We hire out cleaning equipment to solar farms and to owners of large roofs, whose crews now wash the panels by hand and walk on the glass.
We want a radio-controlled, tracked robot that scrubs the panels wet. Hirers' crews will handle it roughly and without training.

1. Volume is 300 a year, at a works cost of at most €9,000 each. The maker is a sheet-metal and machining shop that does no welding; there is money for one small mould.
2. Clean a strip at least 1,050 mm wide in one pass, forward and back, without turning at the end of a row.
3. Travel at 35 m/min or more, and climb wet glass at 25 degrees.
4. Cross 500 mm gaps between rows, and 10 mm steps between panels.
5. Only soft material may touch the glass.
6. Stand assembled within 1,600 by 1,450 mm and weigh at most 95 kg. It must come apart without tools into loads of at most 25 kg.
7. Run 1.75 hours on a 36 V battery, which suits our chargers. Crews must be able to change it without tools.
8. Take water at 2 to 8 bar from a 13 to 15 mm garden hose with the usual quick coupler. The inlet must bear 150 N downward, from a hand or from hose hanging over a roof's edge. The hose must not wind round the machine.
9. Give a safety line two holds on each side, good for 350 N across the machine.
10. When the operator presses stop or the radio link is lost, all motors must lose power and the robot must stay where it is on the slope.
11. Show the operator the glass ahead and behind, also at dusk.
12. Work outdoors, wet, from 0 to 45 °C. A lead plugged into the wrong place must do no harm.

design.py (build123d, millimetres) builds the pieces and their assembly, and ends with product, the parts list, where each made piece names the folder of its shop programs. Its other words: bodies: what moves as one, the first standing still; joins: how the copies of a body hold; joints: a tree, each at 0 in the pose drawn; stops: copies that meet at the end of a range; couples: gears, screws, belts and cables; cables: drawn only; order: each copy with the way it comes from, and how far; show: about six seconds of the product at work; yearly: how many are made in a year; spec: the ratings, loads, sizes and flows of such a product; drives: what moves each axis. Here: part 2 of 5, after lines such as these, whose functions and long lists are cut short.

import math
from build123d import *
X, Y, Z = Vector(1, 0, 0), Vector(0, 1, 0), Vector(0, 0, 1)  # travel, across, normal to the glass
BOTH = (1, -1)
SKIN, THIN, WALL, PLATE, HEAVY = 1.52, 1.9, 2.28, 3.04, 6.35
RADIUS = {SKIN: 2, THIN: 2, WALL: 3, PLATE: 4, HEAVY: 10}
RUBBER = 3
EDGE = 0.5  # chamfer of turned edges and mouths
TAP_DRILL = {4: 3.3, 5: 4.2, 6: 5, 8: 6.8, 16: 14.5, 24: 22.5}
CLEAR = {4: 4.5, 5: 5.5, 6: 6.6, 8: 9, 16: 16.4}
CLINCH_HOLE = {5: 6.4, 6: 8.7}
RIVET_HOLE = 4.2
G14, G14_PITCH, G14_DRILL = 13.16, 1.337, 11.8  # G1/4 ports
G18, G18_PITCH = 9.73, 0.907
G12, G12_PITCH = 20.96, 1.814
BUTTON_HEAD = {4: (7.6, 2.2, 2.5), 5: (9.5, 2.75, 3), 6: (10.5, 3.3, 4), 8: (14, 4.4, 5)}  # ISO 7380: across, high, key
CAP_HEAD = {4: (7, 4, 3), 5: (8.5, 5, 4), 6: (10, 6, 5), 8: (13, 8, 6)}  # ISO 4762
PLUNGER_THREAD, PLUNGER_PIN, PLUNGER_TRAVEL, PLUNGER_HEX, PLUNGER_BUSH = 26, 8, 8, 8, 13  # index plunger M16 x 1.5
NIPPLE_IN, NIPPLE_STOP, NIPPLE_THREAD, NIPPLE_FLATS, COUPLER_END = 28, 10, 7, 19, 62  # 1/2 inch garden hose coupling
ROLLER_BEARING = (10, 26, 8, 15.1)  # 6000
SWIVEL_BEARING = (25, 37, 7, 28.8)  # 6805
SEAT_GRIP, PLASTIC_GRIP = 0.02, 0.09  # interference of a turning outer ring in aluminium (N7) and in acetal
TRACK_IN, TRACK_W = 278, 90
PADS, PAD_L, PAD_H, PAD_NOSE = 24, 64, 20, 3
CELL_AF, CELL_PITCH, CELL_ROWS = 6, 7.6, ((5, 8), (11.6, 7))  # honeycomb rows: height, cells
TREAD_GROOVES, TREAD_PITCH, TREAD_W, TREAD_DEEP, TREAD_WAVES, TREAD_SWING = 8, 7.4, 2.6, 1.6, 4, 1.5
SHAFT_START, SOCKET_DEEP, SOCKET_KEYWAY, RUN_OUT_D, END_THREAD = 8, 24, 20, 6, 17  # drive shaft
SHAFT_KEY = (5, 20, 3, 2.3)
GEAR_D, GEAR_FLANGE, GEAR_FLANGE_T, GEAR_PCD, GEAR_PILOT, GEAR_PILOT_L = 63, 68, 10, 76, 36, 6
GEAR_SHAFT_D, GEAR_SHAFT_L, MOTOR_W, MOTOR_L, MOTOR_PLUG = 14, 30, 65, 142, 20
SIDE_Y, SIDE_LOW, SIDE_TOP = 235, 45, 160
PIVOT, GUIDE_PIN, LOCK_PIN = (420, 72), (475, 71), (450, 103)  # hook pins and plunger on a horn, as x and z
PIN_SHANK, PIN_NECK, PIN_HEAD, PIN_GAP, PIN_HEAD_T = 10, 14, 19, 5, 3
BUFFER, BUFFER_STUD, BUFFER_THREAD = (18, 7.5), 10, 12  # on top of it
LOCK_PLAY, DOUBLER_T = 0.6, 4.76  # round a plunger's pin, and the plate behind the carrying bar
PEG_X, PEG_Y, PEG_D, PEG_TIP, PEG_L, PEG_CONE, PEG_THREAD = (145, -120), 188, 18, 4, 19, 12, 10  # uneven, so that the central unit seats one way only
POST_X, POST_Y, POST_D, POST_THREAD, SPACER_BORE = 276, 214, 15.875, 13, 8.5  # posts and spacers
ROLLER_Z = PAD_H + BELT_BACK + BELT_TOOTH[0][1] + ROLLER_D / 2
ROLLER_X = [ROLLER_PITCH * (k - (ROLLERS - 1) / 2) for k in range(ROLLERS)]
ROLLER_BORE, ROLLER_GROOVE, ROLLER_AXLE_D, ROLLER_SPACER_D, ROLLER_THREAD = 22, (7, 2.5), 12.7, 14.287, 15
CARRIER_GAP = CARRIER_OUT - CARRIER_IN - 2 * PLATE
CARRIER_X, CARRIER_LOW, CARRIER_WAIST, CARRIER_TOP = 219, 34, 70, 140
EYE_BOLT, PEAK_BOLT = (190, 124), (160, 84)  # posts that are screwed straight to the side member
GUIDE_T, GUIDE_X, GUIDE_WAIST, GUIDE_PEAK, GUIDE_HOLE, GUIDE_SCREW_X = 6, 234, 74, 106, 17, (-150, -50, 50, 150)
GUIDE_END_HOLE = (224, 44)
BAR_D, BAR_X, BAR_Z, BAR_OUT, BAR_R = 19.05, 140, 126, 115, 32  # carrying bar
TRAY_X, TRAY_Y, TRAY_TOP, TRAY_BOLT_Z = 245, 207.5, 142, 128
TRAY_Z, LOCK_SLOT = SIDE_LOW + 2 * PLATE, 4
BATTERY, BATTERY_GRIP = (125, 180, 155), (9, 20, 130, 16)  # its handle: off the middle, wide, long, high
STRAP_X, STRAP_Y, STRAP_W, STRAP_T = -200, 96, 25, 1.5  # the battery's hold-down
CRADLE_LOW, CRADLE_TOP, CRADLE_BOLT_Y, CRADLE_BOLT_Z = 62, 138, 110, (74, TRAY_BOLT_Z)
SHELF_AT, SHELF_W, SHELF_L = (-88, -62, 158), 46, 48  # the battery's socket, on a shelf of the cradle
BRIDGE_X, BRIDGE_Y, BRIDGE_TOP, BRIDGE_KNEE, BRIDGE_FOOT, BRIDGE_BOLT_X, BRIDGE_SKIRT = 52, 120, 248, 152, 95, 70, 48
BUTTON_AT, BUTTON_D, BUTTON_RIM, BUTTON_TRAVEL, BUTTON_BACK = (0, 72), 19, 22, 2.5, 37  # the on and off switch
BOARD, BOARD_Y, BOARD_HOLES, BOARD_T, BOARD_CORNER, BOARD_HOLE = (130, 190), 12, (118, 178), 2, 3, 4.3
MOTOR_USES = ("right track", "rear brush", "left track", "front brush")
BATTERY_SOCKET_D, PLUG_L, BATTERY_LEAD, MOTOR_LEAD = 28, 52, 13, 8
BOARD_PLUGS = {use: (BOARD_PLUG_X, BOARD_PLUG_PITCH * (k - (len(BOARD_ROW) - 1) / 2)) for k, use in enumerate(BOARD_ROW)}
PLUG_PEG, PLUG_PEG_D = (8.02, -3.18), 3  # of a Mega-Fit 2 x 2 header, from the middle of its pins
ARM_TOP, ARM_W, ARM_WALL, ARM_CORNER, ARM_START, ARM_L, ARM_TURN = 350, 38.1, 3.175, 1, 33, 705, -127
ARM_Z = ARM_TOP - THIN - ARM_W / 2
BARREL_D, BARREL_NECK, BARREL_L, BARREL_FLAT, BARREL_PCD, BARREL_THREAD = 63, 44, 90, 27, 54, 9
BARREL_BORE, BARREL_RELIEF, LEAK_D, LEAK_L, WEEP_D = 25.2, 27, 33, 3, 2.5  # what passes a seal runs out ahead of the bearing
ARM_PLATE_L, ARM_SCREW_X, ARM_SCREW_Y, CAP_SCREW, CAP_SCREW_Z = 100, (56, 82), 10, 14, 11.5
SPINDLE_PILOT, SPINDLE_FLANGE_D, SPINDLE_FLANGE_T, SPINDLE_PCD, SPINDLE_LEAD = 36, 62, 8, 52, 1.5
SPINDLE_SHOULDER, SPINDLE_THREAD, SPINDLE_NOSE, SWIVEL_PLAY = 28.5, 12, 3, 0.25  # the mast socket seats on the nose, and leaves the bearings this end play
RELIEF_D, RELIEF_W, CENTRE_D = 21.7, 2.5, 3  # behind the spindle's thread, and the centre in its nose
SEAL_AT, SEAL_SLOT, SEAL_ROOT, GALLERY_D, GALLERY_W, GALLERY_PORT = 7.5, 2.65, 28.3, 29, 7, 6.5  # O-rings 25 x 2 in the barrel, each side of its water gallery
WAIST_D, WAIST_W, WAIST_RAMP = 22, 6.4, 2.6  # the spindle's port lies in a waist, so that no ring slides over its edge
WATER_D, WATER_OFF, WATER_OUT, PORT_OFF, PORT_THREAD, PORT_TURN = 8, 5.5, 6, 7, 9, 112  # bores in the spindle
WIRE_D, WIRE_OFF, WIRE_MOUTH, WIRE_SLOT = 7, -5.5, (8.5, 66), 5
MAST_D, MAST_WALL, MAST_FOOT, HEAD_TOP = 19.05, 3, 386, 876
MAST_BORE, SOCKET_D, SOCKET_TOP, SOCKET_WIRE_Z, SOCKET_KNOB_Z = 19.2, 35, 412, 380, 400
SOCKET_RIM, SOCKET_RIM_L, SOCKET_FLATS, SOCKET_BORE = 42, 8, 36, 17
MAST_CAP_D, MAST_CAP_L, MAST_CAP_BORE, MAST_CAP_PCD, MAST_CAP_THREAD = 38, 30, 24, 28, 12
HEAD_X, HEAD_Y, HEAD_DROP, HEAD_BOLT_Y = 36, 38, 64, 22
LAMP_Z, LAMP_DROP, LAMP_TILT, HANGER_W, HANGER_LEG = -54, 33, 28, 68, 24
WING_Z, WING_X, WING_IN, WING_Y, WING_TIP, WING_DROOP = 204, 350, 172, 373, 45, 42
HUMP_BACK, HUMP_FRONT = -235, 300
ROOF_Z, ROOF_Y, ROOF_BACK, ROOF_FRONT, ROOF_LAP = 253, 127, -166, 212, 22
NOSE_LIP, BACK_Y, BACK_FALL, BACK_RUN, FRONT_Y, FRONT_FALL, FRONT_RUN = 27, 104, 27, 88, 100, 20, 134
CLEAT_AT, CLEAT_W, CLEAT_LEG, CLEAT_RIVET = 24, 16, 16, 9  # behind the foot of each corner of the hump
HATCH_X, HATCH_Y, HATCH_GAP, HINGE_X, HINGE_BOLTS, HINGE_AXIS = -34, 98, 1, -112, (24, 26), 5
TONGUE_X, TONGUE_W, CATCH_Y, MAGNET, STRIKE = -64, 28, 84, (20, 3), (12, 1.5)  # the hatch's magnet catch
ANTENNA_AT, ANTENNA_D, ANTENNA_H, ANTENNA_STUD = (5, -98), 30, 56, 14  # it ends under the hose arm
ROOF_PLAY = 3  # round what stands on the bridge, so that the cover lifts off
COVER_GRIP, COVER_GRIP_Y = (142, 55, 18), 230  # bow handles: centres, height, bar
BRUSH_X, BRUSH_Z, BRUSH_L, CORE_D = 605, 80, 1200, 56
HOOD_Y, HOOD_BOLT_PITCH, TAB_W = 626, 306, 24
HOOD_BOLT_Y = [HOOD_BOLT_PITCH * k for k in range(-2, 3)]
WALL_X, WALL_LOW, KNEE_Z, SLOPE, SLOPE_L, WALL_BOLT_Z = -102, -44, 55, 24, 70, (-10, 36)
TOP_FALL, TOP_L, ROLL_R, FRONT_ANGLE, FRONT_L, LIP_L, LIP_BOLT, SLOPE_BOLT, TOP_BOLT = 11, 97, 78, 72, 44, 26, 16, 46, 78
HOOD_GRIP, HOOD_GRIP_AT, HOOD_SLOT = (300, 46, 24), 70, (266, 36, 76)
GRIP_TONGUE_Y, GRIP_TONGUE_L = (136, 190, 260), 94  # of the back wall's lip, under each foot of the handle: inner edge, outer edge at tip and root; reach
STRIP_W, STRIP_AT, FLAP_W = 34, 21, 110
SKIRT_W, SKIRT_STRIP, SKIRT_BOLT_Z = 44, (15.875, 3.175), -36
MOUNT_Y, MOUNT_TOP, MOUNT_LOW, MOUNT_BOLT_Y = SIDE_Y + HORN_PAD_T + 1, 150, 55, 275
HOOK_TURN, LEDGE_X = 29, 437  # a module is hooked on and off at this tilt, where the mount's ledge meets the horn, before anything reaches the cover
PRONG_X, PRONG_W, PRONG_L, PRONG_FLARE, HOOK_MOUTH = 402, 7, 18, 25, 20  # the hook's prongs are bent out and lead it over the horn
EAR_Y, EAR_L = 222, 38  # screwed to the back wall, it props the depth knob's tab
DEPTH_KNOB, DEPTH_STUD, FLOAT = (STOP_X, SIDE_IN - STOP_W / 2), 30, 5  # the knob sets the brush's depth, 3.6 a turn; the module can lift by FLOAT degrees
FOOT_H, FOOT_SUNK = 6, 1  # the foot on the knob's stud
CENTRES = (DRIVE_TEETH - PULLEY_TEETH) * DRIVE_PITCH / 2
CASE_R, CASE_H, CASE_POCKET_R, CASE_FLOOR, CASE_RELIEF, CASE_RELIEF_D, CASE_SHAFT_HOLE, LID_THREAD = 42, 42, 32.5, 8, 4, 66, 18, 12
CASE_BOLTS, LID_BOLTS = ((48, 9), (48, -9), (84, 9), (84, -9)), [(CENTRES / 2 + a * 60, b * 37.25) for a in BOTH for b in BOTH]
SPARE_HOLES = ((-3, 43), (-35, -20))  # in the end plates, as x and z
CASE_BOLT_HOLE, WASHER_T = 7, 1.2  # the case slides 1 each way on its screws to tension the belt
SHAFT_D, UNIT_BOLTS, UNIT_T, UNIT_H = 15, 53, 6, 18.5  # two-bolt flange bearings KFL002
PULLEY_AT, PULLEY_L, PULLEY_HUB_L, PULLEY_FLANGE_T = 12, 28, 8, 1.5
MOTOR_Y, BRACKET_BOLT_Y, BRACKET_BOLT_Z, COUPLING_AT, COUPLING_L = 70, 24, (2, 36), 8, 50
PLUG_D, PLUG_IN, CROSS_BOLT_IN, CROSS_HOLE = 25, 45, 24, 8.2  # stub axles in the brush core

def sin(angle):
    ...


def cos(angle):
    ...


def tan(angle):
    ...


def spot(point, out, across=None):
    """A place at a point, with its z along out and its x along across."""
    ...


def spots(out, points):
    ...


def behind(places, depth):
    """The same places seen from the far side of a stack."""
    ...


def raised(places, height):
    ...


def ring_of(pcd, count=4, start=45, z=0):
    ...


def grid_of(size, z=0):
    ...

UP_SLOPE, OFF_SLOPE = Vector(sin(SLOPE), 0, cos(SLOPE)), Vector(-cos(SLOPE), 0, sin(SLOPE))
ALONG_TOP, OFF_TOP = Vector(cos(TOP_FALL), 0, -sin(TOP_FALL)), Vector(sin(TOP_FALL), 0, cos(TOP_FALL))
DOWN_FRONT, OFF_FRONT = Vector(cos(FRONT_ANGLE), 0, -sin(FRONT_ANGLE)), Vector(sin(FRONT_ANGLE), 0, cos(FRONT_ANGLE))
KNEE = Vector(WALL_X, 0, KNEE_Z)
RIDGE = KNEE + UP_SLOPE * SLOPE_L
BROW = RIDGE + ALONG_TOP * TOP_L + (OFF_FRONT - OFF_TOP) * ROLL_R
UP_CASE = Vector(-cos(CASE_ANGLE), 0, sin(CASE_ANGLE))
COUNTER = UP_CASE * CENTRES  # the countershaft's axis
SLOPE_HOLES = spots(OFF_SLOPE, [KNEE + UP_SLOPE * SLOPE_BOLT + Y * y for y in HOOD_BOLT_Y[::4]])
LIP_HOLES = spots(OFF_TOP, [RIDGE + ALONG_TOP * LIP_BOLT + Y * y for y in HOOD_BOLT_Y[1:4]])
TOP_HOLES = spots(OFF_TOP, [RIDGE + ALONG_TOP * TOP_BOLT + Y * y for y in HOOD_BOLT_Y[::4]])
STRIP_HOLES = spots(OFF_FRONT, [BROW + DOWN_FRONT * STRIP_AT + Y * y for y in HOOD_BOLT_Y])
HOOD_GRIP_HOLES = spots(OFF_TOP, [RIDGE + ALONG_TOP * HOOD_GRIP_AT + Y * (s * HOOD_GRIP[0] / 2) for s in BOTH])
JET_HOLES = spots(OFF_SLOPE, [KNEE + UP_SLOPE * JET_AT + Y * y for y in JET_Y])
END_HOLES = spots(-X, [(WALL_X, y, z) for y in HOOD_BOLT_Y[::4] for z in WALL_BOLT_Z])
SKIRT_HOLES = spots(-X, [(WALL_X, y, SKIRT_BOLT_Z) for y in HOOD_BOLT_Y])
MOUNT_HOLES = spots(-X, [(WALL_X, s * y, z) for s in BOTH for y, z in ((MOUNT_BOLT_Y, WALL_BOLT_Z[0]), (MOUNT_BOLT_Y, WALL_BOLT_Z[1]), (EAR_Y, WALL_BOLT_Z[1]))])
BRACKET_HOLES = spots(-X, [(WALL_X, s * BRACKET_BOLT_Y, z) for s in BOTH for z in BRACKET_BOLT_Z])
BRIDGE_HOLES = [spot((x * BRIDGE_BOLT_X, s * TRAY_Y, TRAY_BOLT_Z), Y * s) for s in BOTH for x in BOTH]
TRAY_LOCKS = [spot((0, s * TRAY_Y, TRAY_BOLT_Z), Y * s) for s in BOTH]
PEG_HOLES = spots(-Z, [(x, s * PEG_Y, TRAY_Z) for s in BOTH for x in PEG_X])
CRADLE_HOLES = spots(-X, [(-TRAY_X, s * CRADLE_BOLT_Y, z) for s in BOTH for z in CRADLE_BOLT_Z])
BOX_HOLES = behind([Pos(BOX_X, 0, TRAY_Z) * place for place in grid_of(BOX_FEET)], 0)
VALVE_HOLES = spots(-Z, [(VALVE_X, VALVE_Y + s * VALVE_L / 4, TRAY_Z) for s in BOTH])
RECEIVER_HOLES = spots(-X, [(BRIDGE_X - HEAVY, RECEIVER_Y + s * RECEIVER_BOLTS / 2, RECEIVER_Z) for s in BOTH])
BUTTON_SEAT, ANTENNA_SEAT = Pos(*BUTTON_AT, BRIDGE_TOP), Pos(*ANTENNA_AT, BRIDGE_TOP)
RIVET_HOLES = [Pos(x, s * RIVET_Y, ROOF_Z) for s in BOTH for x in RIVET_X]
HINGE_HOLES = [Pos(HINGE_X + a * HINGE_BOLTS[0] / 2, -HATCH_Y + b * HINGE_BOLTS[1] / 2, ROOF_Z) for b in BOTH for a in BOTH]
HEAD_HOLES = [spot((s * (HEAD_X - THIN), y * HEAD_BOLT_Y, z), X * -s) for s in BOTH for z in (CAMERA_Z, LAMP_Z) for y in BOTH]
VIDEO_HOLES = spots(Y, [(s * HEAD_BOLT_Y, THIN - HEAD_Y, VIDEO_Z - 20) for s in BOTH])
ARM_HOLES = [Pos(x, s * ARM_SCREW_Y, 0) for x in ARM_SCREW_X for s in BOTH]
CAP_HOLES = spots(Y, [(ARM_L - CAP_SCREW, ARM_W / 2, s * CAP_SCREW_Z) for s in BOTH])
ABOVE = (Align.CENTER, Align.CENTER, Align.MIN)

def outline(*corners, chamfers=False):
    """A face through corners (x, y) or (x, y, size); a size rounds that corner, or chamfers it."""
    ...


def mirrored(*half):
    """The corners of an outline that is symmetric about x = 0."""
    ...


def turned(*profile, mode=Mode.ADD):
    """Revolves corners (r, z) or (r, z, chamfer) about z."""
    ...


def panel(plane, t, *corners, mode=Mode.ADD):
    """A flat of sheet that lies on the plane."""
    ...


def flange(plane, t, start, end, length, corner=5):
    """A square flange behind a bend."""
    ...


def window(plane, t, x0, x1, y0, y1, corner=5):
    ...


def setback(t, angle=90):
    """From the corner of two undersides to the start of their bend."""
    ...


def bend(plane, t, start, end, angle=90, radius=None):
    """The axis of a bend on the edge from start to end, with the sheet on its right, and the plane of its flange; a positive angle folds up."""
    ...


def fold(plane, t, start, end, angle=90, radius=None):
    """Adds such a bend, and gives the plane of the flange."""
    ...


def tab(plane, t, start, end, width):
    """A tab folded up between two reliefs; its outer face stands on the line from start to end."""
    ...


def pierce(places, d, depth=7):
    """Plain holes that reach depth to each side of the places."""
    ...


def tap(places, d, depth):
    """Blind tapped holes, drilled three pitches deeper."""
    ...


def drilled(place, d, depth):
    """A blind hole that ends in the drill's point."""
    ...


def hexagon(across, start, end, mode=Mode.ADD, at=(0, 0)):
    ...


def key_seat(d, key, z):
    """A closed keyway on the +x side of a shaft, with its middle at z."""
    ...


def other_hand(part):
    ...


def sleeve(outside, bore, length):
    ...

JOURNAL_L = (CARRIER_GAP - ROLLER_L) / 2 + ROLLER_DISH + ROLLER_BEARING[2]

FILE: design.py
def make_roller_axle():
    r, body = ROLLER_BEARING[0] / 2, ROLLER_AXLE_D / 2
    with BuildPart() as axle:
        turned((0, 0), (r, 0, EDGE), (r, JOURNAL_L), (body, JOURNAL_L), (body, CARRIER_GAP - JOURNAL_L), (r, CARRIER_GAP - JOURNAL_L), (r, CARRIER_GAP, EDGE), (0, CARRIER_GAP))
        tap([Pos(0, 0, CARRIER_GAP), Rot(180, 0, 0)], 6, ROLLER_THREAD)
    return axle.part


def make_roller_spacer():
    """Between a roller's bearing and the carrier."""
    return sleeve(ROLLER_SPACER_D, ROLLER_BEARING[0] + 0.2, JOURNAL_L - ROLLER_BEARING[2] - 0.2)


def make_roller_carrier():
    """Plate with two ears that holds the rollers' axles; drawn flat, y is the height over the glass."""
    ear_x, ear_z = EYE_BOLT[0], CARRIER_TOP
    with BuildPart() as carrier:
        panel(Plane.XY, PLATE, *mirrored((CARRIER_X, CARRIER_LOW, 8), (CARRIER_X, CARRIER_WAIST + 12, 20), (ear_x + 11, ear_z, 12), (ear_x - 11, ear_z, 12), (125, CARRIER_WAIST, 15)))
        pierce([Pos(x, ROLLER_Z) for x in ROLLER_X], CLEAR[6])
        pierce([Pos(x, ROLLER_Z) for x in GUIDE_SCREW_X], CLINCH_HOLE[5])
        pierce([Pos(s * x, z) for s in BOTH for x, z in (EYE_BOLT, PEAK_BOLT)], CLEAR[8])
    return carrier.part


def make_guide_plate():
    """Reaches down beside the belt, and takes its side load on a slope and in a turn."""
    with BuildPart() as plate:
        panel(Plane.XY, GUIDE_T, *mirrored((GUIDE_X, PAD_H + 1, 2), (GUIDE_X - 4, GUIDE_WAIST - 2, 8), (PEAK_BOLT[0] + 2, GUIDE_PEAK, 20), (118, GUIDE_WAIST, 20)))
        pierce([Pos(x, ROLLER_Z) for x in ROLLER_X] + [Pos(s * PEAK_BOLT[0], PEAK_BOLT[1]) for s in BOTH], GUIDE_HOLE)
        pierce([Pos(x, ROLLER_Z) for x in GUIDE_SCREW_X] + [Pos(s * GUIDE_END_HOLE[0], GUIDE_END_HOLE[1]) for s in BOTH], CLEAR[5])
    return plate.part


def bow(centres, height, bar, radius):
    """A round bar bent to a U over z = 0, along x."""
    with BuildLine(Plane.XZ) as path:
        FilletPolyline((-centres / 2, 0), (-centres / 2, height), (centres / 2, height), (centres / 2, 0), radius=radius)
    with BuildSketch() as section:
        with Locations((-centres / 2, 0)):
            Circle(bar / 2)
    sweep(section.sketch, path.wire())


BAR_ENDS = spots(-Z, [(s * BAR_X, 0, 0) for s in BOTH])


def make_carrying_bar():
    with BuildPart() as bar:
        bow(2 * BAR_X, BAR_OUT, BAR_D, BAR_R)
        tap(BAR_ENDS, 8, END_THREAD)
    return bar.part


def pad_cells():
    """The honeycomb's cells, each as its corners (x, z)."""
    r = CELL_AF / 2 / cos(30)
    return [[(CELL_PITCH * (k - (count - 1) / 2) + r * cos(a), z + r * sin(a)) for a in range(30, 390, 60)] for z, count in CELL_ROWS for k in range(count)]


def tread_groove():
    """One wavy groove across a pad, with its floor on z = 0."""
    steps = 4 * TREAD_WAVES + 2
    wave = [(TREAD_SWING * sin(90 * k), TRACK_W * (k - steps / 2) / (steps - 2)) for k in range(steps + 1)]
    with BuildPart() as groove:
        with BuildSketch():
            with BuildLine():
                left, right = (Spline(*[(x + s * TREAD_W / 2, y) for x, y in wave]) for s in BOTH)
                Line(left @ 0, right @ 0)
                Line(left @ 1, right @ 1)
            make_face()
        extrude(amount=2 * TREAD_DEEP)
    return groove.part


TREAD_X = [TREAD_PITCH * (k - (TREAD_GROOVES - 1) / 2) for k in range(TREAD_GROOVES)]


def make_grip_pad():
    """Honeycomb cushion with a wavy tread; z = 0 is bonded to the belt all over, and the cells open as it rounds a wheel."""
    groove = tread_groove()
    with BuildPart() as pad:
        extrude(Plane.XZ * outline(*mirrored((PAD_L / 2, 0), (PAD_L / 2, PAD_H, PAD_NOSE)), chamfers=True), TRACK_W / 2, both=True)
        extrude([Plane.XZ * outline(*cell) for cell in pad_cells()], TRACK_W, both=True, mode=Mode.SUBTRACT)
        with Locations(*[(x, 0, PAD_H - TREAD_DEEP) for x in TREAD_X]):
            add(groove, mode=Mode.SUBTRACT)
    return pad.part


# ---------------------------------------------------------------- Central unit

def make_tray():
    """Folded basket that drops between the side members."""
    floor, back = Plane.XY.offset(TRAY_Z), setback(THIN)
    x, y, height = TRAY_X - back, TRAY_Y - back, TRAY_TOP - TRAY_Z - back
    with BuildPart() as tray:
        panel(floor, THIN, *mirrored((x - 2, y), (x, y - 2), (x, 2 - y), (x - 2, -y)))
        for s in BOTH:
            side = fold(floor, THIN, (s * (2 - x), s * y), (s * (x - 2), s * y))
            flange(side, THIN, 2 - x, x - 2, height)
            for x0, x1 in ((-225, -160), (-140, -15), (15, 140), (160, 225)):
                window(side, THIN, x0, x1, 14, 52)
            end = fold(floor, THIN, (s * x, s * (y - 2)), (s * x, s * (2 - y)))
            flange(end, THIN, 2 - y, y - 2, height)
            for y0, y1 in ((-186, -128), (-85, -12), (12, 85), (128, 186)):
                window(end, THIN, y0, y1, 30, 62)
            window(floor, THIN, -215, -140, s * 12, s * 70)
            window(floor, THIN, STRAP_X - STRAP_W / 2 - 3, STRAP_X + STRAP_W / 2 + 3, s * STRAP_Y, s * (STRAP_Y + 6), corner=2)
        window(floor, THIN, -40, 30, -150, 100)
        window(floor, THIN, 85, 195, -95, 95)
        pierce(BRIDGE_HOLES + PEG_HOLES, CLEAR[6])
        pierce(CRADLE_HOLES + BOX_HOLES, CLEAR[5])
        pierce(VALVE_HOLES, CLEAR[4])
        with BuildSketch(*[Plane(place) for place in TRAY_LOCKS]):
            SlotCenterToCenter(LOCK_SLOT, PLUNGER_PIN + 2 * LOCK_PLAY)
        extrude(amount=-THIN, mode=Mode.SUBTRACT)
    return tray.part


def make_tray_peg():
    """Leads the central unit to where its locks catch, and is its foot when it stands alone."""
    with BuildPart() as peg:
        turned((0, 0), (PEG_D / 2, 0, EDGE), (PEG_D / 2, PEG_L - PEG_CONE), (PEG_TIP / 2, PEG_L), (0, PEG_L))
        tap([Rot(180, 0, 0)], 6, PEG_THREAD)
    return peg.part


def make_battery_cradle():
    """Fence round three sides of the battery, screwed to the tray's end wall."""
    depth, half = BATTERY[0] + 3, BATTERY[1] / 2 + 1.5 - RADIUS[THIN]
    front, leg = Plane((THIN - TRAY_X + depth, 0, 0), Y, X), depth - RADIUS[THIN] - setback(THIN)
    with BuildPart() as cradle:
        panel(front, THIN, *mirrored((half, CRADLE_LOW), (half, CRADLE_TOP)))
        for s in BOTH:
            a, b = (CRADLE_LOW, CRADLE_TOP)[::-s]
            side = fold(front, THIN, (s * half, a), (s * half, b), -90)
            flange(side, THIN, -s * a, -s * b, leg, corner=0)
            flange(fold(side, THIN, (-s * a, leg), (-s * b, leg)), THIN, -s * a, -s * b, CRADLE_BOLT_Y - half + 4)
            window(side, THIN, -s * (CRADLE_LOW + 20), -s * (CRADLE_TOP - 20), 22, leg - 22)
            window(front, THIN, s * 10, s * (half - 18), CRADLE_LOW + 20, CRADLE_TOP - 20)
        a, b, top = SHELF_AT[1] - SHELF_W / 2, SHELF_AT[1] + SHELF_W / 2, SHELF_AT[2] - setback(THIN)
        panel(front, THIN, (a, CRADLE_TOP), (b, CRADLE_TOP), (b, top), (a, top))
        flange(fold(front, THIN, (a, top), (b, top)), THIN, a, b, SHELF_L, corner=10)
        pierce([Pos(SHELF_AT)], BATTERY_SOCKET_D + 0.5)
        pierce(CRADLE_HOLES, CLINCH_HOLE[5])
    return cradle.part


def make_bridge():
    """Gable over the switch box that carries the swivel, the aerial and the switch; its necks pass the hose arm's moment to the tray.

    Two holes in the rear skirt let a driver through to the receiver's screws."""
    deck, r = Plane.XY.offset(BRIDGE_TOP - HEAVY), RADIUS[HEAVY]
    run, drop = TRAY_Y - THIN - HEAVY - BRIDGE_Y, BRIDGE_TOP - HEAVY - BRIDGE_KNEE
    pitch = math.degrees(math.atan2(drop, run))
    x, y = BRIDGE_X - HEAVY - r, BRIDGE_Y - setback(HEAVY, -pitch)
    rafter, skirt = math.hypot(run, drop) - setback(HEAVY, -pitch) - setback(HEAVY, pitch - 90), y - 10
    with BuildPart() as bridge:
        panel(deck, HEAVY, *mirrored((x, y), (x, -y)))
        for s in BOTH:
            flange(fold(deck, HEAVY, (s * x, s * skirt), (s * x, -s * skirt), -90), HEAVY, -skirt, skirt, BRIDGE_SKIRT - HEAVY - r)
            side = fold(deck, HEAVY, (-s * x, s * y), (s * x, s * y), -pitch)
            panel(side, HEAVY, *mirrored((x, 0), (x, 13), (BRIDGE_FOOT, rafter - 13), (BRIDGE_FOOT, rafter)))
            window(side, HEAVY, -45, 45, rafter - 48, rafter - 18, corner=10)  # hand hold
            foot = fold(side, HEAVY, (-BRIDGE_FOOT, rafter), (BRIDGE_FOOT, rafter), pitch - 90)
            flange(foot, HEAVY, -BRIDGE_FOOT, BRIDGE_FOOT, BRIDGE_KNEE - TRAY_BOLT_Z + 16)
        for places, d in (([Pos(0, 0, BRIDGE_TOP)], SPINDLE_PILOT + 0.3), (ring_of(SPINDLE_PCD, z=BRIDGE_TOP) + RECEIVER_HOLES, CLEAR[5]), ([BUTTON_SEAT], BUTTON_D + 0.2),
                          ([ANTENNA_SEAT] + raised(RECEIVER_HOLES, 2 * (BRIDGE_X - HEAVY)), CLEAR[8]), (BRIDGE_HOLES, CLINCH_HOLE[6]), (TRAY_LOCKS, PLUNGER_PIN + LOCK_SLOT + 2 * LOCK_PLAY)):
            pierce(places, d, HEAVY + THIN + 1)
    return bridge.part


BARREL_TOP = ARM_W / 2 + THIN
BARREL_LOW = BARREL_TOP - BARREL_L
SPINDLE_FOOT, THREAD_FOOT, THREAD_TOP = BRIDGE_TOP - HEAVY - ARM_Z, BARREL_TOP + RELIEF_W, BARREL_TOP + SWIVEL_PLAY + SPINDLE_THREAD
SPINDLE_TOP = THREAD_TOP + SPINDLE_NOSE
SPINDLE_WAIST = [(d / 2, s * z) for s in BOTH for d, z in ((SWIVEL_BEARING[0], WAIST_W / 2 + WAIST_RAMP), (WAIST_D, WAIST_W / 2))[::s]]


def make_swivel_spindle():
    """Water runs down one bore from the waist, the mast's cable down the other; z = 0 is the arm's middle."""
    r, deck = SWIVEL_BEARING[0] / 2, BRIDGE_TOP - ARM_Z
    with BuildPart() as spindle:
        turned((0, SPINDLE_FOOT), (SPINDLE_PILOT / 2, SPINDLE_FOOT, EDGE), (SPINDLE_PILOT / 2, deck), (SPINDLE_FLANGE_D / 2, deck, EDGE),
               (SPINDLE_FLANGE_D / 2, deck + SPINDLE_FLANGE_T, EDGE), (SPINDLE_SHOULDER / 2, deck + SPINDLE_FLANGE_T, 1), (SPINDLE_SHOULDER / 2, BARREL_LOW), (r, BARREL_LOW),
               *SPINDLE_WAIST[::-1], (r, BARREL_TOP - SPINDLE_LEAD), (12, BARREL_TOP), (12, THREAD_TOP - 1), (11, THREAD_TOP), (11, SPINDLE_TOP, EDGE),
               (CENTRE_D / 2, SPINDLE_TOP), (0, SPINDLE_TOP - CENTRE_D / 2 / tan(30)))
        turned((RELIEF_D / 2, BARREL_TOP), (r, BARREL_TOP), (r, THREAD_FOOT), (RELIEF_D / 2, THREAD_FOOT), mode=Mode.SUBTRACT)
        pierce(ring_of(SPINDLE_PCD, z=deck), 5, SPINDLE_FLANGE_T)
        pierce([Pos(WIRE_OFF, 0, 0)], WIRE_D, -SPINDLE_FOOT)
        drilled(spot((WIRE_OFF, 0, SPINDLE_FOOT), -Z), *WIRE_MOUTH)
        drilled(spot((WATER_OFF, 0, SPINDLE_FOOT), -Z), WATER_D, 1 - SPINDLE_FOOT)
        pierce([Pos(PORT_OFF, 0, SPINDLE_FOOT)], G14, PORT_THREAD)
        pierce([Pos(PORT_OFF, 0, SPINDLE_FOOT)], G14_DRILL, PORT_THREAD + 4)
        pierce([spot((r, 0, 0), X)], WATER_OUT, r - WATER_OFF)
    return spindle.part


BARREL_HOLES = ring_of(BARREL_PCD, z=ARM_W / 2) + behind(ring_of(BARREL_PCD, z=-ARM_W / 2), 0)
BARREL_PORT, BARREL_SEATS = spot((BARREL_FLAT, 0, 0), X), (Pos(0, 0, BARREL_TOP - SWIVEL_BEARING[2]), Pos(0, 0, BARREL_LOW + SWIVEL_BEARING[2]) * Rot(180, 0, 0))
BARREL_GROOVES = ((SEAL_ROOT, SEAL_AT, SEAL_SLOT), (GALLERY_D, 0, GALLERY_W), (SEAL_ROOT, -SEAL_AT, SEAL_SLOT))  # diameter, middle, width
WEEP_HOLES = [seat * spot((-d / 2, 0, -LEAK_L / 2), -X) for seat, d in zip(BARREL_SEATS, (BARREL_D, BARREL_NECK))]
SEAL_LAND = BARREL_TOP - SWIVEL_BEARING[2] - LEAK_L


def make_swivel_barrel():
    """Its neck reaches down to the spindle's flange and sets the two bearings far apart."""
    seat, width = (SWIVEL_BEARING[1] - SEAT_GRIP) / 2, SWIVEL_BEARING[2]
    top, low = ([(BARREL_D / 2, s * ARM_W / 2, EDGE), (BARREL_NECK / 2, s * ARM_W / 2), (BARREL_NECK / 2, end, EDGE), (seat, end, EDGE), (seat, end - s * width),
                 (LEAK_D / 2, end - s * width), (LEAK_D / 2, end - s * (width + LEAK_L))] for s, end in zip(BOTH, (BARREL_TOP, BARREL_LOW)))
    with BuildPart() as barrel:
        turned(*top, (BARREL_BORE / 2, SEAL_LAND, EDGE), (BARREL_BORE / 2, -SEAL_LAND), (BARREL_RELIEF / 2, -SEAL_LAND - 2), (BARREL_RELIEF / 2, low[-1][1]), *low[::-1])
        for d, z, width in BARREL_GROOVES:
            pierce([Pos(0, 0, z)], d, width / 2)
        window(Plane.XY.offset(-ARM_W / 2), ARM_W, BARREL_FLAT, BARREL_D, -BARREL_D, BARREL_D, corner=0)
        pierce([BARREL_PORT], G14, PORT_THREAD)
        drilled(BARREL_PORT, G14_DRILL, PORT_THREAD + 2)
        pierce([BARREL_PORT], GALLERY_PORT, BARREL_FLAT)
        for place in WEEP_HOLES:
            pierce([place], WEEP_D, math.hypot(place.position.X, place.position.Y) - LEAK_D / 2 + 1)
        tap(BARREL_HOLES, 4, BARREL_THREAD)
    return barrel.part


def make_arm_plate():
    """One above and one below tie the arm to the barrel, whose necks they fit."""
    with BuildPart() as plate:
        with BuildSketch():
            Circle(BARREL_D / 2)
            add(outline((0, -ARM_W / 2), (ARM_PLATE_L, -ARM_W / 2, 4), (ARM_PLATE_L, ARM_W / 2, 4), (0, ARM_W / 2)))
            Circle(BARREL_NECK / 2 + 0.15, mode=Mode.SUBTRACT)
        extrude(amount=THIN)
        pierce(ring_of(BARREL_PCD) + ARM_HOLES, CLEAR[4])
    return plate.part


ARM_BOLTS = raised(ARM_HOLES, ARM_W / 2)


def make_hose_arm():
    with BuildPart() as arm:
        with BuildSketch(Plane.YZ.offset(ARM_START)):
            RectangleRounded(ARM_W, ARM_W, ARM_CORNER)
            Rectangle(ARM_W - 2 * ARM_WALL, ARM_W - 2 * ARM_WALL, mode=Mode.SUBTRACT)
        extrude(amount=ARM_L - ARM_START)
        pierce(ARM_BOLTS + CAP_HOLES, CLEAR[4], ARM_W)
    return arm.part


CAP_X = ARM_L + RADIUS[THIN]


def make_arm_cap():
    """Clip over the arm's end that holds the hose nipple, and by its flats keeps it from turning."""
    front, half = Plane((CAP_X, 0, 0), Y, X), ARM_W / 2 - RADIUS[THIN]
    with BuildPart() as cap:
        panel(front, THIN, *mirrored((half, -ARM_W / 2), (half, ARM_W / 2)))
        for s in BOTH:
            flange(fold(front, THIN, (s * half, s * ARM_W / 2), (s * half, -s * ARM_W / 2), -90), THIN, -ARM_W / 2, ARM_W / 2, CAP_SCREW + 9)
        with BuildSketch(front):
            Circle((G12 + 0.3) / 2)
            Rectangle(NIPPLE_FLATS + 0.3, ARM_W, mode=Mode.INTERSECT)
        extrude(amount=THIN, mode=Mode.SUBTRACT)
        pierce(CAP_HOLES, CLEAR[4], ARM_W + THIN)
    return cap.part


SOCKET_FOOT, SOCKET_SEAT = ARM_Z + BARREL_TOP + SWIVEL_PLAY, SPINDLE_THREAD + SPINDLE_NOSE
SOCKET_L, SOCKET_NOSE = SOCKET_TOP - SOCKET_FOOT, 1
SOCKET_WIRE_HOLE, SOCKET_KNOB_HOLE = spot((-SOCKET_D / 2, 0, SOCKET_WIRE_Z - SOCKET_FOOT), -X), spot((0, SOCKET_D / 2, SOCKET_KNOB_Z - SOCKET_FOOT), Y)
MAST_CAP_HOLES, MAST_CAP_GRUB = ring_of(MAST_CAP_PCD, 2, 0, MAST_CAP_L), spot((0, MAST_CAP_D / 2, MAST_CAP_BORE / 2), Y)


def make_mast_socket():
    """Cap nut that keeps the arm on, roofs its upper bearing and takes the mast. It goes on over the mast's lead and plug, and the lead is then laid into its slot."""
    rim = SOCKET_NOSE + SOCKET_RIM_L
    with BuildPart() as socket:
        turned((SOCKET_BORE / 2, SOCKET_SEAT), (TAP_DRILL[24] / 2, SOCKET_SEAT), (TAP_DRILL[24] / 2, SPINDLE_THREAD), (12, SPINDLE_THREAD), (12, 0),
               (SPINDLE_SHOULDER / 2, 0), (SPINDLE_SHOULDER / 2, SOCKET_NOSE), (SOCKET_RIM / 2, SOCKET_NOSE, EDGE), (SOCKET_RIM / 2, rim, EDGE), (SOCKET_D / 2, rim), (SOCKET_D / 2, SOCKET_L, 3),
               (MAST_BORE / 2, SOCKET_L, EDGE), (MAST_BORE / 2, MAST_FOOT - SOCKET_FOOT), (SOCKET_BORE / 2, MAST_FOOT - SOCKET_FOOT))
        for s in BOTH:
            window(Plane.XY, rim, -SOCKET_RIM, SOCKET_RIM, s * SOCKET_FLATS / 2, s * SOCKET_RIM, corner=0)
        window(Plane.XY.offset(SOCKET_WIRE_HOLE.position.Z), SOCKET_L, -SOCKET_D, 0, -WIRE_SLOT / 2, WIRE_SLOT / 2, corner=0)
        pierce([SOCKET_WIRE_HOLE], WIRE_D, SOCKET_D / 2 - 3)
        pierce([SOCKET_KNOB_HOLE], 6, SOCKET_D / 2 - 6)
    return socket.part


MAST_L = HEAD_TOP - THIN - MAST_CAP_L + MAST_CAP_BORE - MAST_FOOT


def make_mast():
    with BuildPart() as mast:
        Cylinder(MAST_D / 2, MAST_L, align=ABOVE)
        pierce([Pos()], MAST_D - 2 * MAST_WALL, MAST_L)
    return mast.part


def make_mast_cap():
    with BuildPart() as cap:
        turned((MAST_BORE / 2, 0, EDGE), (MAST_CAP_D / 2, 0, EDGE), (MAST_CAP_D / 2, MAST_CAP_L, EDGE), (SOCKET_BORE / 2, MAST_CAP_L), (SOCKET_BORE / 2, MAST_CAP_BORE), (MAST_BORE / 2, MAST_CAP_BORE))
        tap(MAST_CAP_HOLES, 5, MAST_CAP_THREAD)
        pierce([MAST_CAP_GRUB], 6, MAST_CAP_D / 2 - 6)
    return cap.part


def make_head_bracket():
    """Saddle on the mast for both cameras, both lamps and the video box; z = 0 is its top."""
    top, back = Plane.XY.offset(-THIN), setback(THIN)
    x, y = HEAD_X - back, HEAD_Y - back
    with BuildPart() as bracket:
        panel(top, THIN, *mirrored((x, y - 2), (x, 2 - y), (x - 2, -y)))
        for s in BOTH:
            flange(fold(top, THIN, (s * x, s * (y - 2)), (s * x, s * (2 - y)), -90), THIN, 2 - y, y - 2, HEAD_DROP - back)
        flange(fold(top, THIN, (x - 2, -y), (2 - x, -y), -90), THIN, 2 - x, x - 2, HEAD_DROP - back)
        pierce(HEAD_HOLES + VIDEO_HOLES + ring_of(MAST_CAP_PCD, 2, 0), CLEAR[5], THIN + 1)
    return bracket.part


LAMP_SEAT = Pos(-RADIUS[THIN], 0, -LAMP_DROP) * Rot(0, LAMP_TILT, 0) * Pos(RADIUS[THIN] + THIN, 0, -HANGER_LEG / 2)
HANGER_HOLES = spots(X, [(THIN, s * HEAD_BOLT_Y, 0) for s in BOTH])
LAMP_HOLES = [LAMP_SEAT * spot((-THIN, s * HEAD_BOLT_Y, 0), -X) for s in BOTH]

def make_lamp_hanger():
    """Hangs from the head bracket and aims its lamp at the glass beyond the brush."""
    half = HANGER_W / 2
    with BuildPart() as hanger:
        panel(Plane.YZ, THIN, *mirrored((half, 10, 4), (half, -LAMP_DROP)))
        flange(fold(Plane.YZ, THIN, (half, -LAMP_DROP), (-half, -LAMP_DROP), -LAMP_TILT), THIN, -half, half, HANGER_LEG, corner=4)
        pierce(HANGER_HOLES + LAMP_HOLES, CLEAR[5])
    return hanger.part


def make_switch_board():
    with BuildPart() as board:
        with BuildSketch():
            RectangleRounded(*BOARD, BOARD_CORNER)
        extrude(amount=BOARD_T)
        pierce(grid_of(BOARD_HOLES), BOARD_HOLE)
        pierce([Pos(x + s * PLUG_PEG[0], y + PLUG_PEG[1]) for x, y in map(BOARD_PLUGS.get, MOTOR_USES) for s in BOTH], PLUG_PEG_D)
    return board.part


# ---------------------------------------------------------------- Cover

def nose_corner(start, half, fall, run):
    """Where a corner facet of the hump ends, just outside the roof's nose."""
    return Vector(start + math.copysign(run - 1, start) * cos(fall), half + 2, ROOF_Z - 2 * SKIN - run * sin(fall))


WING_DECK, WING_RISE, WING_RUN = Plane.XY.offset(WING_Z - SKIN), ROOF_Z - SKIN - WING_Z, WING_IN - ROOF_Y
WING_PITCH = math.degrees(math.atan2(WING_RISE, WING_RUN))
WING_INNER, RAFTER = WING_IN + setback(SKIN, WING_PITCH), math.hypot(WING_RISE, WING_RUN) - setback(SKIN, WING_PITCH) - setback(SKIN, -WING_PITCH)
WING_KNEE = ((HUMP_FRONT - 4, WING_INNER), (HUMP_BACK + 4, WING_INNER), WING_PITCH)
WING_SLOPE = bend(WING_DECK, SKIN, *WING_KNEE)[1]


def hip(start, end, corner):
    """An edge of the wing's slope, the angle at which its facet folds to a corner, and that corner."""
    aim = WING_SLOPE.to_local_coords(corner) - start
    return start, end, round(math.degrees(math.atan2(aim.Z, aim.dot(Z.cross((end - start).normalized()))))), corner


HIPS = {"Rear": hip(Vector(-ROOF_BACK, RAFTER - 3), Vector(-HUMP_BACK, 3), nose_corner(ROOF_BACK, BACK_Y, BACK_FALL, BACK_RUN)),
        "Front": hip(Vector(-HUMP_FRONT, 3), Vector(-ROOF_FRONT, RAFTER - 3), nose_corner(ROOF_FRONT, FRONT_Y, FRONT_FALL, FRONT_RUN))}


def cleat_place(end):
    """Under the left wing's slope, with x along the hip and y toward its facet."""
    a, b, angle, _ = HIPS[end]
    way, (foot, top) = (b - a).normalized(), sorted((a, b), key=lambda point: point.Y)
    return WING_SLOPE.location * spot(foot + (top - foot).normalized() * CLEAT_AT, Z, way) * Pos(0, SKIN * tan(angle / 2), -SKIN)


def cleat_holes(end):
    """On the cleat's upper faces."""
    leg = bend(Plane.XY, SKIN, (-1, 0), (1, 0), HIPS[end][2])[1]
    return [Pos(0, -CLEAT_RIVET, SKIN), leg.location * Pos(0, CLEAT_RIVET, SKIN)]


def cleat(end):
    """Stiffens a corner facet of the hump."""
    half = CLEAT_W / 2
    with BuildPart() as piece:
        panel(Plane.XY, SKIN, *mirrored((half, 0), (half, -CLEAT_LEG, 4)))
        flange(fold(Plane.XY, SKIN, (-half, 0), (half, 0), HIPS[end][2]), SKIN, -half, half, CLEAT_LEG, corner=4)
        pierce(cleat_holes(end), RIVET_HOLE, 2 * SKIN)
    return piece.part


def make_front_cleat():
    return cleat("Front")


def make_rear_cleat():
    return cleat("Rear")


def make_cover_wing_left():
    """Lies over a track and rises to the roof."""
    deck, inner, rafter, pitch = WING_DECK, WING_INNER, RAFTER, WING_PITCH
    with BuildPart() as wing:
        panel(deck, SKIN, *mirrored((WING_X, inner), (WING_X, WING_Y)))
        for s in BOTH:
            a, b = (inner, WING_Y)[::-s]
            tip = fold(deck, SKIN, (s * WING_X, a), (s * WING_X, b), -WING_DROOP)
            panel(tip, SKIN, *[(-s * y, *rest) for y, *rest in ((inner, 0), (inner, WING_TIP - 8, 3), (SIDE_Y - 10, WING_TIP - 8, 3), (SIDE_Y + 10, 16, 3),
                                                                (TRACK_IN - 10, 16, 3), (TRACK_IN + 10, WING_TIP, 3), (WING_Y, WING_TIP, 3), (WING_Y, 0))])
        slope = fold(deck, SKIN, *WING_KNEE)
        panel(slope, SKIN, (4 - HUMP_FRONT, 0), *map(tuple, HIPS["Front"][:2]), (4 - ROOF_FRONT, rafter), (-ROOF_BACK - 4, rafter), *map(tuple, HIPS["Rear"][:2]), (-HUMP_BACK - 4, 0))
        lap = fold(slope, SKIN, (4 - ROOF_FRONT, rafter), (-ROOF_BACK - 4, rafter), -pitch)
        flange(lap, SKIN, 4 - ROOF_FRONT, -ROOF_BACK - 4, ROOF_LAP, corner=3)
        flange(lap, SKIN, -TONGUE_X - TONGUE_W / 2, -TONGUE_X + TONGUE_W / 2, ROOF_Y - CATCH_Y + TONGUE_W / 2 - 2)  # the hatch closes on this tongue
        for end, (a, b, angle, corner) in HIPS.items():
            way, facet = (b - a).normalized(), fold(slope, SKIN, a, b, angle)
            apex = facet.to_local_coords(corner)
            panel(facet, SKIN, (a.dot(way), 0), (b.dot(way), 0), (apex.X, apex.Y, 1.5))
            pierce([cleat_place(end) * hole for hole in cleat_holes(end)], RIVET_HOLE, 2 * SKIN)
        pierce([Pos(s * POST_X, POST_Y, WING_Z) for s in BOTH] + [Pos(s * COVER_GRIP[0] / 2, COVER_GRIP_Y, WING_Z) for s in BOTH], CLEAR[6])
        pierce(RIVET_HOLES, RIVET_HOLE)
        pierce([Pos(TONGUE_X, CATCH_Y, ROOF_Z)], STRIKE[0] + 3)
        pierce([Pos(ANTENNA_AT[0], -ANTENNA_AT[1], ROOF_Z)], ANTENNA_D + 3 * ROOF_PLAY)
        window(Plane.XY.offset(ROOF_Z - 2 * SKIN), SKIN, HINGE_X - 22, HINGE_X + 22, HATCH_Y, HATCH_Y + HINGE_BOLTS[1] / 2 + 7, corner=3)  # clears the hinge's nuts
    return wing.part


def make_cover_wing_right():
    return other_hand(make_cover_wing_left())


def make_cover_roof():
    """Raised centre, open at the back for the hatch and notched for the swivel; aerial and switch stand in its holes."""
    deck, gap = Plane.XY.offset(ROOF_Z - SKIN), HATCH_Y + HATCH_GAP / 2
    with BuildPart() as roof:
        panel(deck, SKIN, (ROOF_BACK, ROOF_Y), (ROOF_FRONT, ROOF_Y), (ROOF_FRONT, -ROOF_Y), (ROOF_BACK, -ROOF_Y),
              (ROOF_BACK, -gap), (HATCH_X + HATCH_GAP, -gap, 1), (HATCH_X + HATCH_GAP, gap, 1), (ROOF_BACK, gap))
        with BuildSketch(deck):
            with Locations((HATCH_X / 2, 0)):
                SlotCenterToCenter(-HATCH_X, SPINDLE_FLANGE_D + 2 * ROOF_PLAY)
        extrude(amount=SKIN, mode=Mode.SUBTRACT)
        nose = fold(deck, SKIN, (ROOF_FRONT, ROOF_Y), (ROOF_FRONT, -ROOF_Y), -FRONT_FALL)
        panel(nose, SKIN, *mirrored((ROOF_Y, 0), (FRONT_Y, FRONT_RUN)))
        flange(fold(nose, SKIN, (-FRONT_Y, FRONT_RUN), (FRONT_Y, FRONT_RUN), FRONT_FALL - 90), SKIN, -FRONT_Y, FRONT_Y, NOSE_LIP, corner=3)
        for s in BOTH:
            a, b = (s * gap, s * ROOF_Y)[::s]
            panel(fold(deck, SKIN, (ROOF_BACK, a), (ROOF_BACK, b), -BACK_FALL), SKIN, (s * gap, 0), (s * ROOF_Y, 0), (s * BACK_Y, BACK_RUN, 2), (s * gap, BACK_RUN, 2))
        pierce(RIVET_HOLES, RIVET_HOLE)
        pierce(HINGE_HOLES[2:], CLEAR[4])
        pierce([ANTENNA_SEAT], ANTENNA_D + 2 * ROOF_PLAY)
        pierce([BUTTON_SEAT], BUTTON_RIM + 2 * ROOF_PLAY)
    return roof.part


def make_hatch():
    deck, half = Plane.XY.offset(ROOF_Z - SKIN), HATCH_Y - HATCH_GAP / 2
    with BuildPart() as hatch:
        panel(deck, SKIN, (ROOF_BACK, half), (HATCH_X, half, 2), (HATCH_X, -half, 2), (ROOF_BACK, -half))
        nose = fold(deck, SKIN, (ROOF_BACK, -half), (ROOF_BACK, half), -BACK_FALL)
        flange(nose, SKIN, -half, half, BACK_RUN, corner=0)
        flange(fold(nose, SKIN, (-half, BACK_RUN), (half, BACK_RUN), BACK_FALL - 90), SKIN, -half, half, NOSE_LIP, corner=3)
        pierce(HINGE_HOLES[:2], CLEAR[4])
    return hatch.part


# ---------------------------------------------------------------- Brush module

def make_back_wall():
    """The module's spine: it carries the arms, the motor, the jets and the handle."""
    wall, back, over = Plane((WALL_X, 0, 0), Y, X), setback(WALL, SLOPE), 90 - SLOPE + TOP_FALL
    rise, edge, reach = SLOPE_L - back - setback(WALL, over), LIP_L - setback(WALL, over), GRIP_TONGUE_L - setback(WALL, over)
    lip, (inner, outer, root) = HOOD_Y - 4, GRIP_TONGUE_Y
    with BuildPart() as piece:
        panel(wall, WALL, *mirrored((HOOD_Y, WALL_LOW, 2), (HOOD_Y, KNEE_Z - back)))
        slope = fold(wall, WALL, (-HOOD_Y, KNEE_Z - back), (HOOD_Y, KNEE_Z - back), SLOPE)
        flange(slope, WALL, -HOOD_Y, HOOD_Y, rise, corner=2)
        panel(fold(slope, WALL, (-lip, rise), (lip, rise), over), WALL,
              *mirrored((lip, 0), (lip, edge, 3), (root, edge, 20), (outer, reach, 20), (inner, reach, 8), (inner, edge, 8)))
        pierce(END_HOLES + SLOPE_HOLES, CLEAR[5])
        pierce(SKIRT_HOLES + LIP_HOLES, CLINCH_HOLE[5])
        pierce(MOUNT_HOLES + BRACKET_HOLES, CLINCH_HOLE[6])
        pierce(JET_HOLES, G18 + 0.3)
        pierce(HOOD_GRIP_HOLES, CLEAR[8])
    return piece.part


def make_hood():
    top = Plane(RIDGE, -Y, OFF_TOP)
    with BuildPart() as hood:
        panel(top, SKIN, *mirrored((HOOD_Y, 2, 2), (HOOD_Y, TOP_L)))
        flange(fold(top, SKIN, (-HOOD_Y, TOP_L), (HOOD_Y, TOP_L), TOP_FALL - FRONT_ANGLE, ROLL_R), SKIN, -HOOD_Y, HOOD_Y, FRONT_L, corner=2)
        window(top, SKIN, -HOOD_SLOT[0] / 2, HOOD_SLOT[0] / 2, *HOOD_SLOT[1:], corner=8)
        pierce(LIP_HOLES + TOP_HOLES + STRIP_HOLES[::4], CLEAR[5])
        pierce(STRIP_HOLES[1:4], CLINCH_HOLE[5])
        pierce(HOOD_GRIP_HOLES, CLEAR[8])
    return hood.part


def flat(point):
    """A point of the hood's section, in the end plate's sketch."""
    return point.X, point.Z


def meeting(a, way_a, b, way_b):
    """Where two lines of the hood's section cross."""
    return flat(a + way_a * ((b - a).cross(way_b).Y / way_a.cross(way_b).Y))


def case_place(end):
    """The belt case's frame on the end plate at that end."""
    return spot((0, end * HOOD_Y, 0), Y * end, UP_CASE)


def make_end_plate_left():
    """Both hands have the holes for a belt case, so that a module can be driven from either end."""
    face, gap = Plane.XZ.offset(-HOOD_Y), 0.5
    wall, slope = Vector(WALL_X + WALL, 0, 0), KNEE - OFF_SLOPE * WALL
    lines = [(wall + X * gap, Z), (slope - OFF_SLOPE * gap, UP_SLOPE), (RIDGE - OFF_TOP * gap, ALONG_TOP), (BROW - OFF_FRONT * gap, DOWN_FRONT)]
    knee, ridge, brow = (meeting(*a, *b) for a, b in zip(lines, lines[1:]))
    with BuildPart() as plate:
        panel(face, THIN, (wall.X + gap, -37, 3), knee, (*ridge, 2), (*brow, ROLL_R - gap), (*flat(lines[3][0] + DOWN_FRONT * FRONT_L), 2), (54, 12, 25), (24, -40, 25))
        for start, way, a, b in ((wall, Z, -22, 46), (slope, UP_SLOPE, 14, SLOPE_BOLT + 9), (RIDGE, ALONG_TOP, LIP_L + 4, TOP_L - 6), (BROW, DOWN_FRONT, 8, FRONT_L - 10)):
            tab(face, THIN, flat(start + way * a), flat(start + way * b), TAB_W)
        pierce(END_HOLES[2:] + [SLOPE_HOLES[1], TOP_HOLES[1], STRIP_HOLES[4]], CLINCH_HOLE[5], WALL + THIN + 0.5)
        pierce([case_place(1) * Pos(*bolt) for bolt in CASE_BOLTS], CLINCH_HOLE[5])
        pierce(spots(Y, [(0, HOOD_Y, s * UNIT_BOLTS / 2) for s in BOTH]), CLEAR[6])
        pierce([case_place(1)], CASE_SHAFT_HOLE)
        pierce(spots(Y, [(x, HOOD_Y, z) for x, z in SPARE_HOLES]), CLEAR[4])
    return plate.part


def make_end_plate_right():
    return other_hand(make_end_plate_left())


def make_mount_left():
    """Arm that hooks under the inner pin of a horn and drops over the outer one."""
    face, back = Plane((-BRUSH_X, MOUNT_Y + PLATE, -BRUSH_Z), X, -Y), setback(PLATE)
    wall, top, pivot = BRUSH_X + WALL_X - back, MOUNT_TOP - back, Vector(PIVOT)
    foot, spare = (MOUNT_LOW + 3, BRUSH_Z + KNEE_Z - 6), math.degrees(LOCK_PLAY / (Vector(LOCK_PIN) - pivot).length)
    mouth, throat = HOOK_MOUTH / 2, PIN_NECK / 2 + 0.2

    def swing(pin, start, angle):
        return Edge.make_circle((Vector(pin) - pivot).length, Plane(pivot, Vector(pin) - pivot, Z), start, start + angle)

    with BuildPart() as mount:
        with BuildSketch(face):
            over, under = pivot.Y + mouth + PRONG_W, pivot.Y - mouth - PRONG_W
            add(outline((wall, MOUNT_LOW), (wall, top), (LEDGE_X, top), (426, 124, 10), (426, 100, 8), (PRONG_X + 6, over, 5), (PRONG_X, over), (PRONG_X, under)))
            jaw = [(PRONG_X, mouth), (PRONG_X + 2, mouth), (PRONG_X + 10, throat), (pivot.X, throat)]
            add(outline(*[(x, pivot.Y + s * z) for s in BOTH for x, z in jaw[::s]]), mode=Mode.SUBTRACT)
            with Locations(pivot):
                Circle(throat, mode=Mode.SUBTRACT)
            SlotArc(swing(GUIDE_PIN, -40, 44), PIN_NECK + 0.6, mode=Mode.SUBTRACT)
            SlotArc(swing(LOCK_PIN, spare - FLOAT, FLOAT + 3 - spare), PLUNGER_PIN + 2 * LOCK_PLAY, mode=Mode.SUBTRACT)
        extrude(amount=PLATE)
        for z in (under, over - PRONG_W):
            flange(fold(face, PLATE, (PRONG_X, z), (PRONG_X, z + PRONG_W), -PRONG_FLARE), PLATE, z, z + PRONG_W, PRONG_L, corner=3)
        flange(fold(face, PLATE, (wall, foot[1]), (wall, foot[0]), -90), PLATE, -foot[1], -foot[0], MOUNT_BOLT_Y - MOUNT_Y - back + 12)
        reach, ledge = MOUNT_Y + PLATE - back - DEPTH_KNOB[1] + 14, fold(face, PLATE, (LEDGE_X, top), (wall - 2, top))
        panel(ledge, PLATE, (LEDGE_X, 0), (wall - 2, 0), (wall - 2, 4), (wall, 4), (wall, reach), (DEPTH_KNOB[0] - 14, reach, 8), (LEDGE_X, reach - 10, 4))
        flange(fold(ledge, PLATE, (wall, reach), (wall, 4)), PLATE, -reach, -4, EAR_L)
        pierce(MOUNT_HOLES[:3], CLEAR[6])
        pierce([Pos(DEPTH_KNOB[0] - BRUSH_X, DEPTH_KNOB[1], MOUNT_TOP - BRUSH_Z)], CLINCH_HOLE[6])
    return mount.part


def make_mount_right():
    return other_hand(make_mount_left())


def make_depth_foot():
    """Screwed onto the depth knob's stud; it stands flat on the horn's buffer."""
    with BuildPart() as foot:
        turned((3, 0), (POST_D / 2, 0, EDGE), (POST_D / 2, FOOT_H, EDGE), (3, FOOT_H))
    return foot.part


def motor_place(end):
    """The brush gearbox's face, with its shaft toward that end."""
    return spot(COUNTER + Y * (end * MOTOR_Y), Y * end, OFF_SLOPE)


def make_motor_bracket_left():
    face, back, half = Plane.XZ.offset(-MOTOR_Y - PLATE), setback(PLATE), GEAR_FLANGE / 2 + 3
    wall, foot = WALL_X - back, (BRACKET_BOLT_Z[0] - 12, BRACKET_BOLT_Z[1] + 12)
    corner = lambda up, off, r: (*flat(COUNTER + UP_SLOPE * (up * half) + OFF_SLOPE * (off * half)), r)
    with BuildPart() as bracket:
        panel(face, PLATE, (wall, foot[0]), (wall, foot[1] + 4), corner(-0.6, -1, 10), corner(1, -1, 10), corner(1, 1, 10), corner(-1, 1, 10), (wall - 16, foot[0], 8))
        flange(fold(face, PLATE, (wall, foot[1]), (wall, foot[0])), PLATE, -foot[1], -foot[0], MOTOR_Y + PLATE - back + BRACKET_BOLT_Y + 12)
        pierce([motor_place(1)], GEAR_PILOT + 0.3)
        pierce([motor_place(1) * hole for hole in ring_of(GEAR_PCD)] + BRACKET_HOLES, CLEAR[6])
    return bracket.part


def make_motor_bracket_right():
    return other_hand(make_motor_bracket_left())


def strip(t, above, below):
    """A flat length as long as the hood, along x, with its screw holes on y = 0."""
    with BuildPart() as piece:
        panel(Plane.XY, t, *mirrored((HOOD_Y, above), (HOOD_Y, -below)))
        pierce([Pos(x, 0) for x in HOOD_BOLT_Y], CLEAR[5])
    return piece.part


def make_flap():
    return strip(RUBBER, STRIP_W / 2, FLAP_W - STRIP_W / 2)


def make_flap_strip():
    return strip(THIN, STRIP_W / 2, STRIP_W / 2)


def make_skirt():
    return strip(RUBBER, SKIRT_STRIP[0] / 2, SKIRT_W - SKIRT_STRIP[0] / 2)


def make_skirt_strip():
    return strip(SKIRT_STRIP[1], SKIRT_STRIP[0] / 2, SKIRT_STRIP[0] / 2)


UNIT_HOLES = [Pos(CENTRES + s * UNIT_BOLTS / 2, 0) for s in BOTH]


def make_belt_case():
    """The brush's axis is at the origin, the countershaft's on x."""
    with BuildPart() as case:
        with BuildSketch():
            with Locations((CENTRES / 2, 0)):
                SlotCenterToCenter(CENTRES, 2 * CASE_R)
        extrude(amount=CASE_H)
        with BuildSketch(Plane.XY.offset(CASE_FLOOR)):
            with Locations((CENTRES / 2, 0)):
                SlotCenterToCenter(CENTRES, 2 * CASE_POCKET_R)
        extrude(amount=CASE_H, mode=Mode.SUBTRACT)
        pierce([Pos()], CASE_RELIEF_D, CASE_RELIEF)  # clears the heads of the brush bearing's screws
        pierce([Pos(), Pos(CENTRES, 0)], CASE_SHAFT_HOLE, CASE_FLOOR)
        pierce(UNIT_HOLES, CLEAR[6], CASE_FLOOR)
        pierce([Pos(*bolt) for bolt in CASE_BOLTS], CASE_BOLT_HOLE, CASE_FLOOR)
        tap([Pos(*bolt, CASE_H) for bolt in LID_BOLTS], 4, LID_THREAD)
    return case.part


def make_case_lid():
    with BuildPart() as lid:
        with BuildSketch():
            with Locations((CENTRES / 2, 0)):
                SlotCenterToCenter(CENTRES, 2 * CASE_R - 1)
            with Locations(*LID_BOLTS):
                Circle(CLEAR[4] / 2, mode=Mode.SUBTRACT)
        extrude(amount=SKIN)
    return lid.part


SHAFT_END = HOOD_Y + PULLEY_AT + PULLEY_L
COUNTER_START = MOTOR_Y + GEAR_SHAFT_L + 3
COUNTER_L = SHAFT_END - COUNTER_START
KEY_INSET = 3 + SHAFT_KEY[1] / 2
AXLE_SHOULDER = HOOD_Y - THIN - UNIT_H - BRUSH_L / 2
AXLE_CROSS_HOLE = spot((PLUG_D / 2, 0, -CROSS_BOLT_IN), X)


def make_countershaft():
    with BuildPart() as shaft:
        Cylinder(SHAFT_D / 2, COUNTER_L, align=ABOVE)
        for z in (KEY_INSET, COUNTER_L - KEY_INSET):
            key_seat(SHAFT_D, SHAFT_KEY, z)
    return shaft.part


def stub_axle(length):
    """A plug in the brush's core with a journal; z = 0 is the core's end."""
    turned((0, -PLUG_IN), (PLUG_D / 2, -PLUG_IN, 1), (PLUG_D / 2, AXLE_SHOULDER, EDGE), (SHAFT_D / 2, AXLE_SHOULDER), (SHAFT_D / 2, length, 1), (0, length))
    pierce([AXLE_CROSS_HOLE], CROSS_HOLE, PLUG_D + 1)


def make_short_axle():
    with BuildPart() as axle:
        stub_axle(HOOD_Y + 2 - BRUSH_L / 2)
    return axle.part


def make_long_axle():
    with BuildPart() as axle:
        stub_axle(SHAFT_END - BRUSH_L / 2)
        key_seat(SHAFT_D, SHAFT_KEY, SHAFT_END - BRUSH_L / 2 - KEY_INSET)
    return axle.part


# ---------------------------------------------------------------- Bought: fasteners and bearings

def shank(d, length):
    turned((0, 0), (d / 2, 0), (d / 2, -length, 0.6), (0, -length))


def pin(place, d, length, mode=Mode.ADD):
    """A cylinder that stands on the place."""
    with Locations(place):
        Cylinder(d / 2, length, align=ABOVE, mode=mode)


def block(plane, length, width, height, corner, mode=Mode.ADD):
    """A box with rounded upright edges that stands on the plane."""
    panel(plane, height, *mirrored((length / 2, width / 2, corner), (length / 2, -width / 2, corner)), mode=mode)


def make_button_screw(d, length):
    across, high, key = BUTTON_HEAD[d]
    with BuildPart() as screw:
        turned((0, 0), (across / 2, 0), (across / 2, 0.15 * high), (0.45 * across, 0.42 * high), (0.35 * across, 0.78 * high), (0.2 * across, high), (0, high))
        hexagon(key, 0.4 * high, high, Mode.SUBTRACT)
        shank(d, length)
    return screw.part


def make_cap_screw(d, length):
    across, high, key = CAP_HEAD[d]
    with BuildPart() as screw:
        turned((0, 0), (across / 2, 0), (across / 2, high, EDGE), (0, high))
        hexagon(key, 0.45 * high, high, Mode.SUBTRACT)
        shank(d, length)
    return screw.part


def make_set_screw(d, length):
    with BuildPart() as screw:
        shank(d, length)
        hexagon(d / 2, -0.4 * length, 0, Mode.SUBTRACT)
    return screw.part


def make_buffer():
    with BuildPart() as buffer:
        turned((0, 0), (BUFFER[0] / 2, 0), (BUFFER[0] / 2, BUFFER[1], EDGE), (0, BUFFER[1]))
        shank(6, BUFFER_STUD)
    return buffer.part
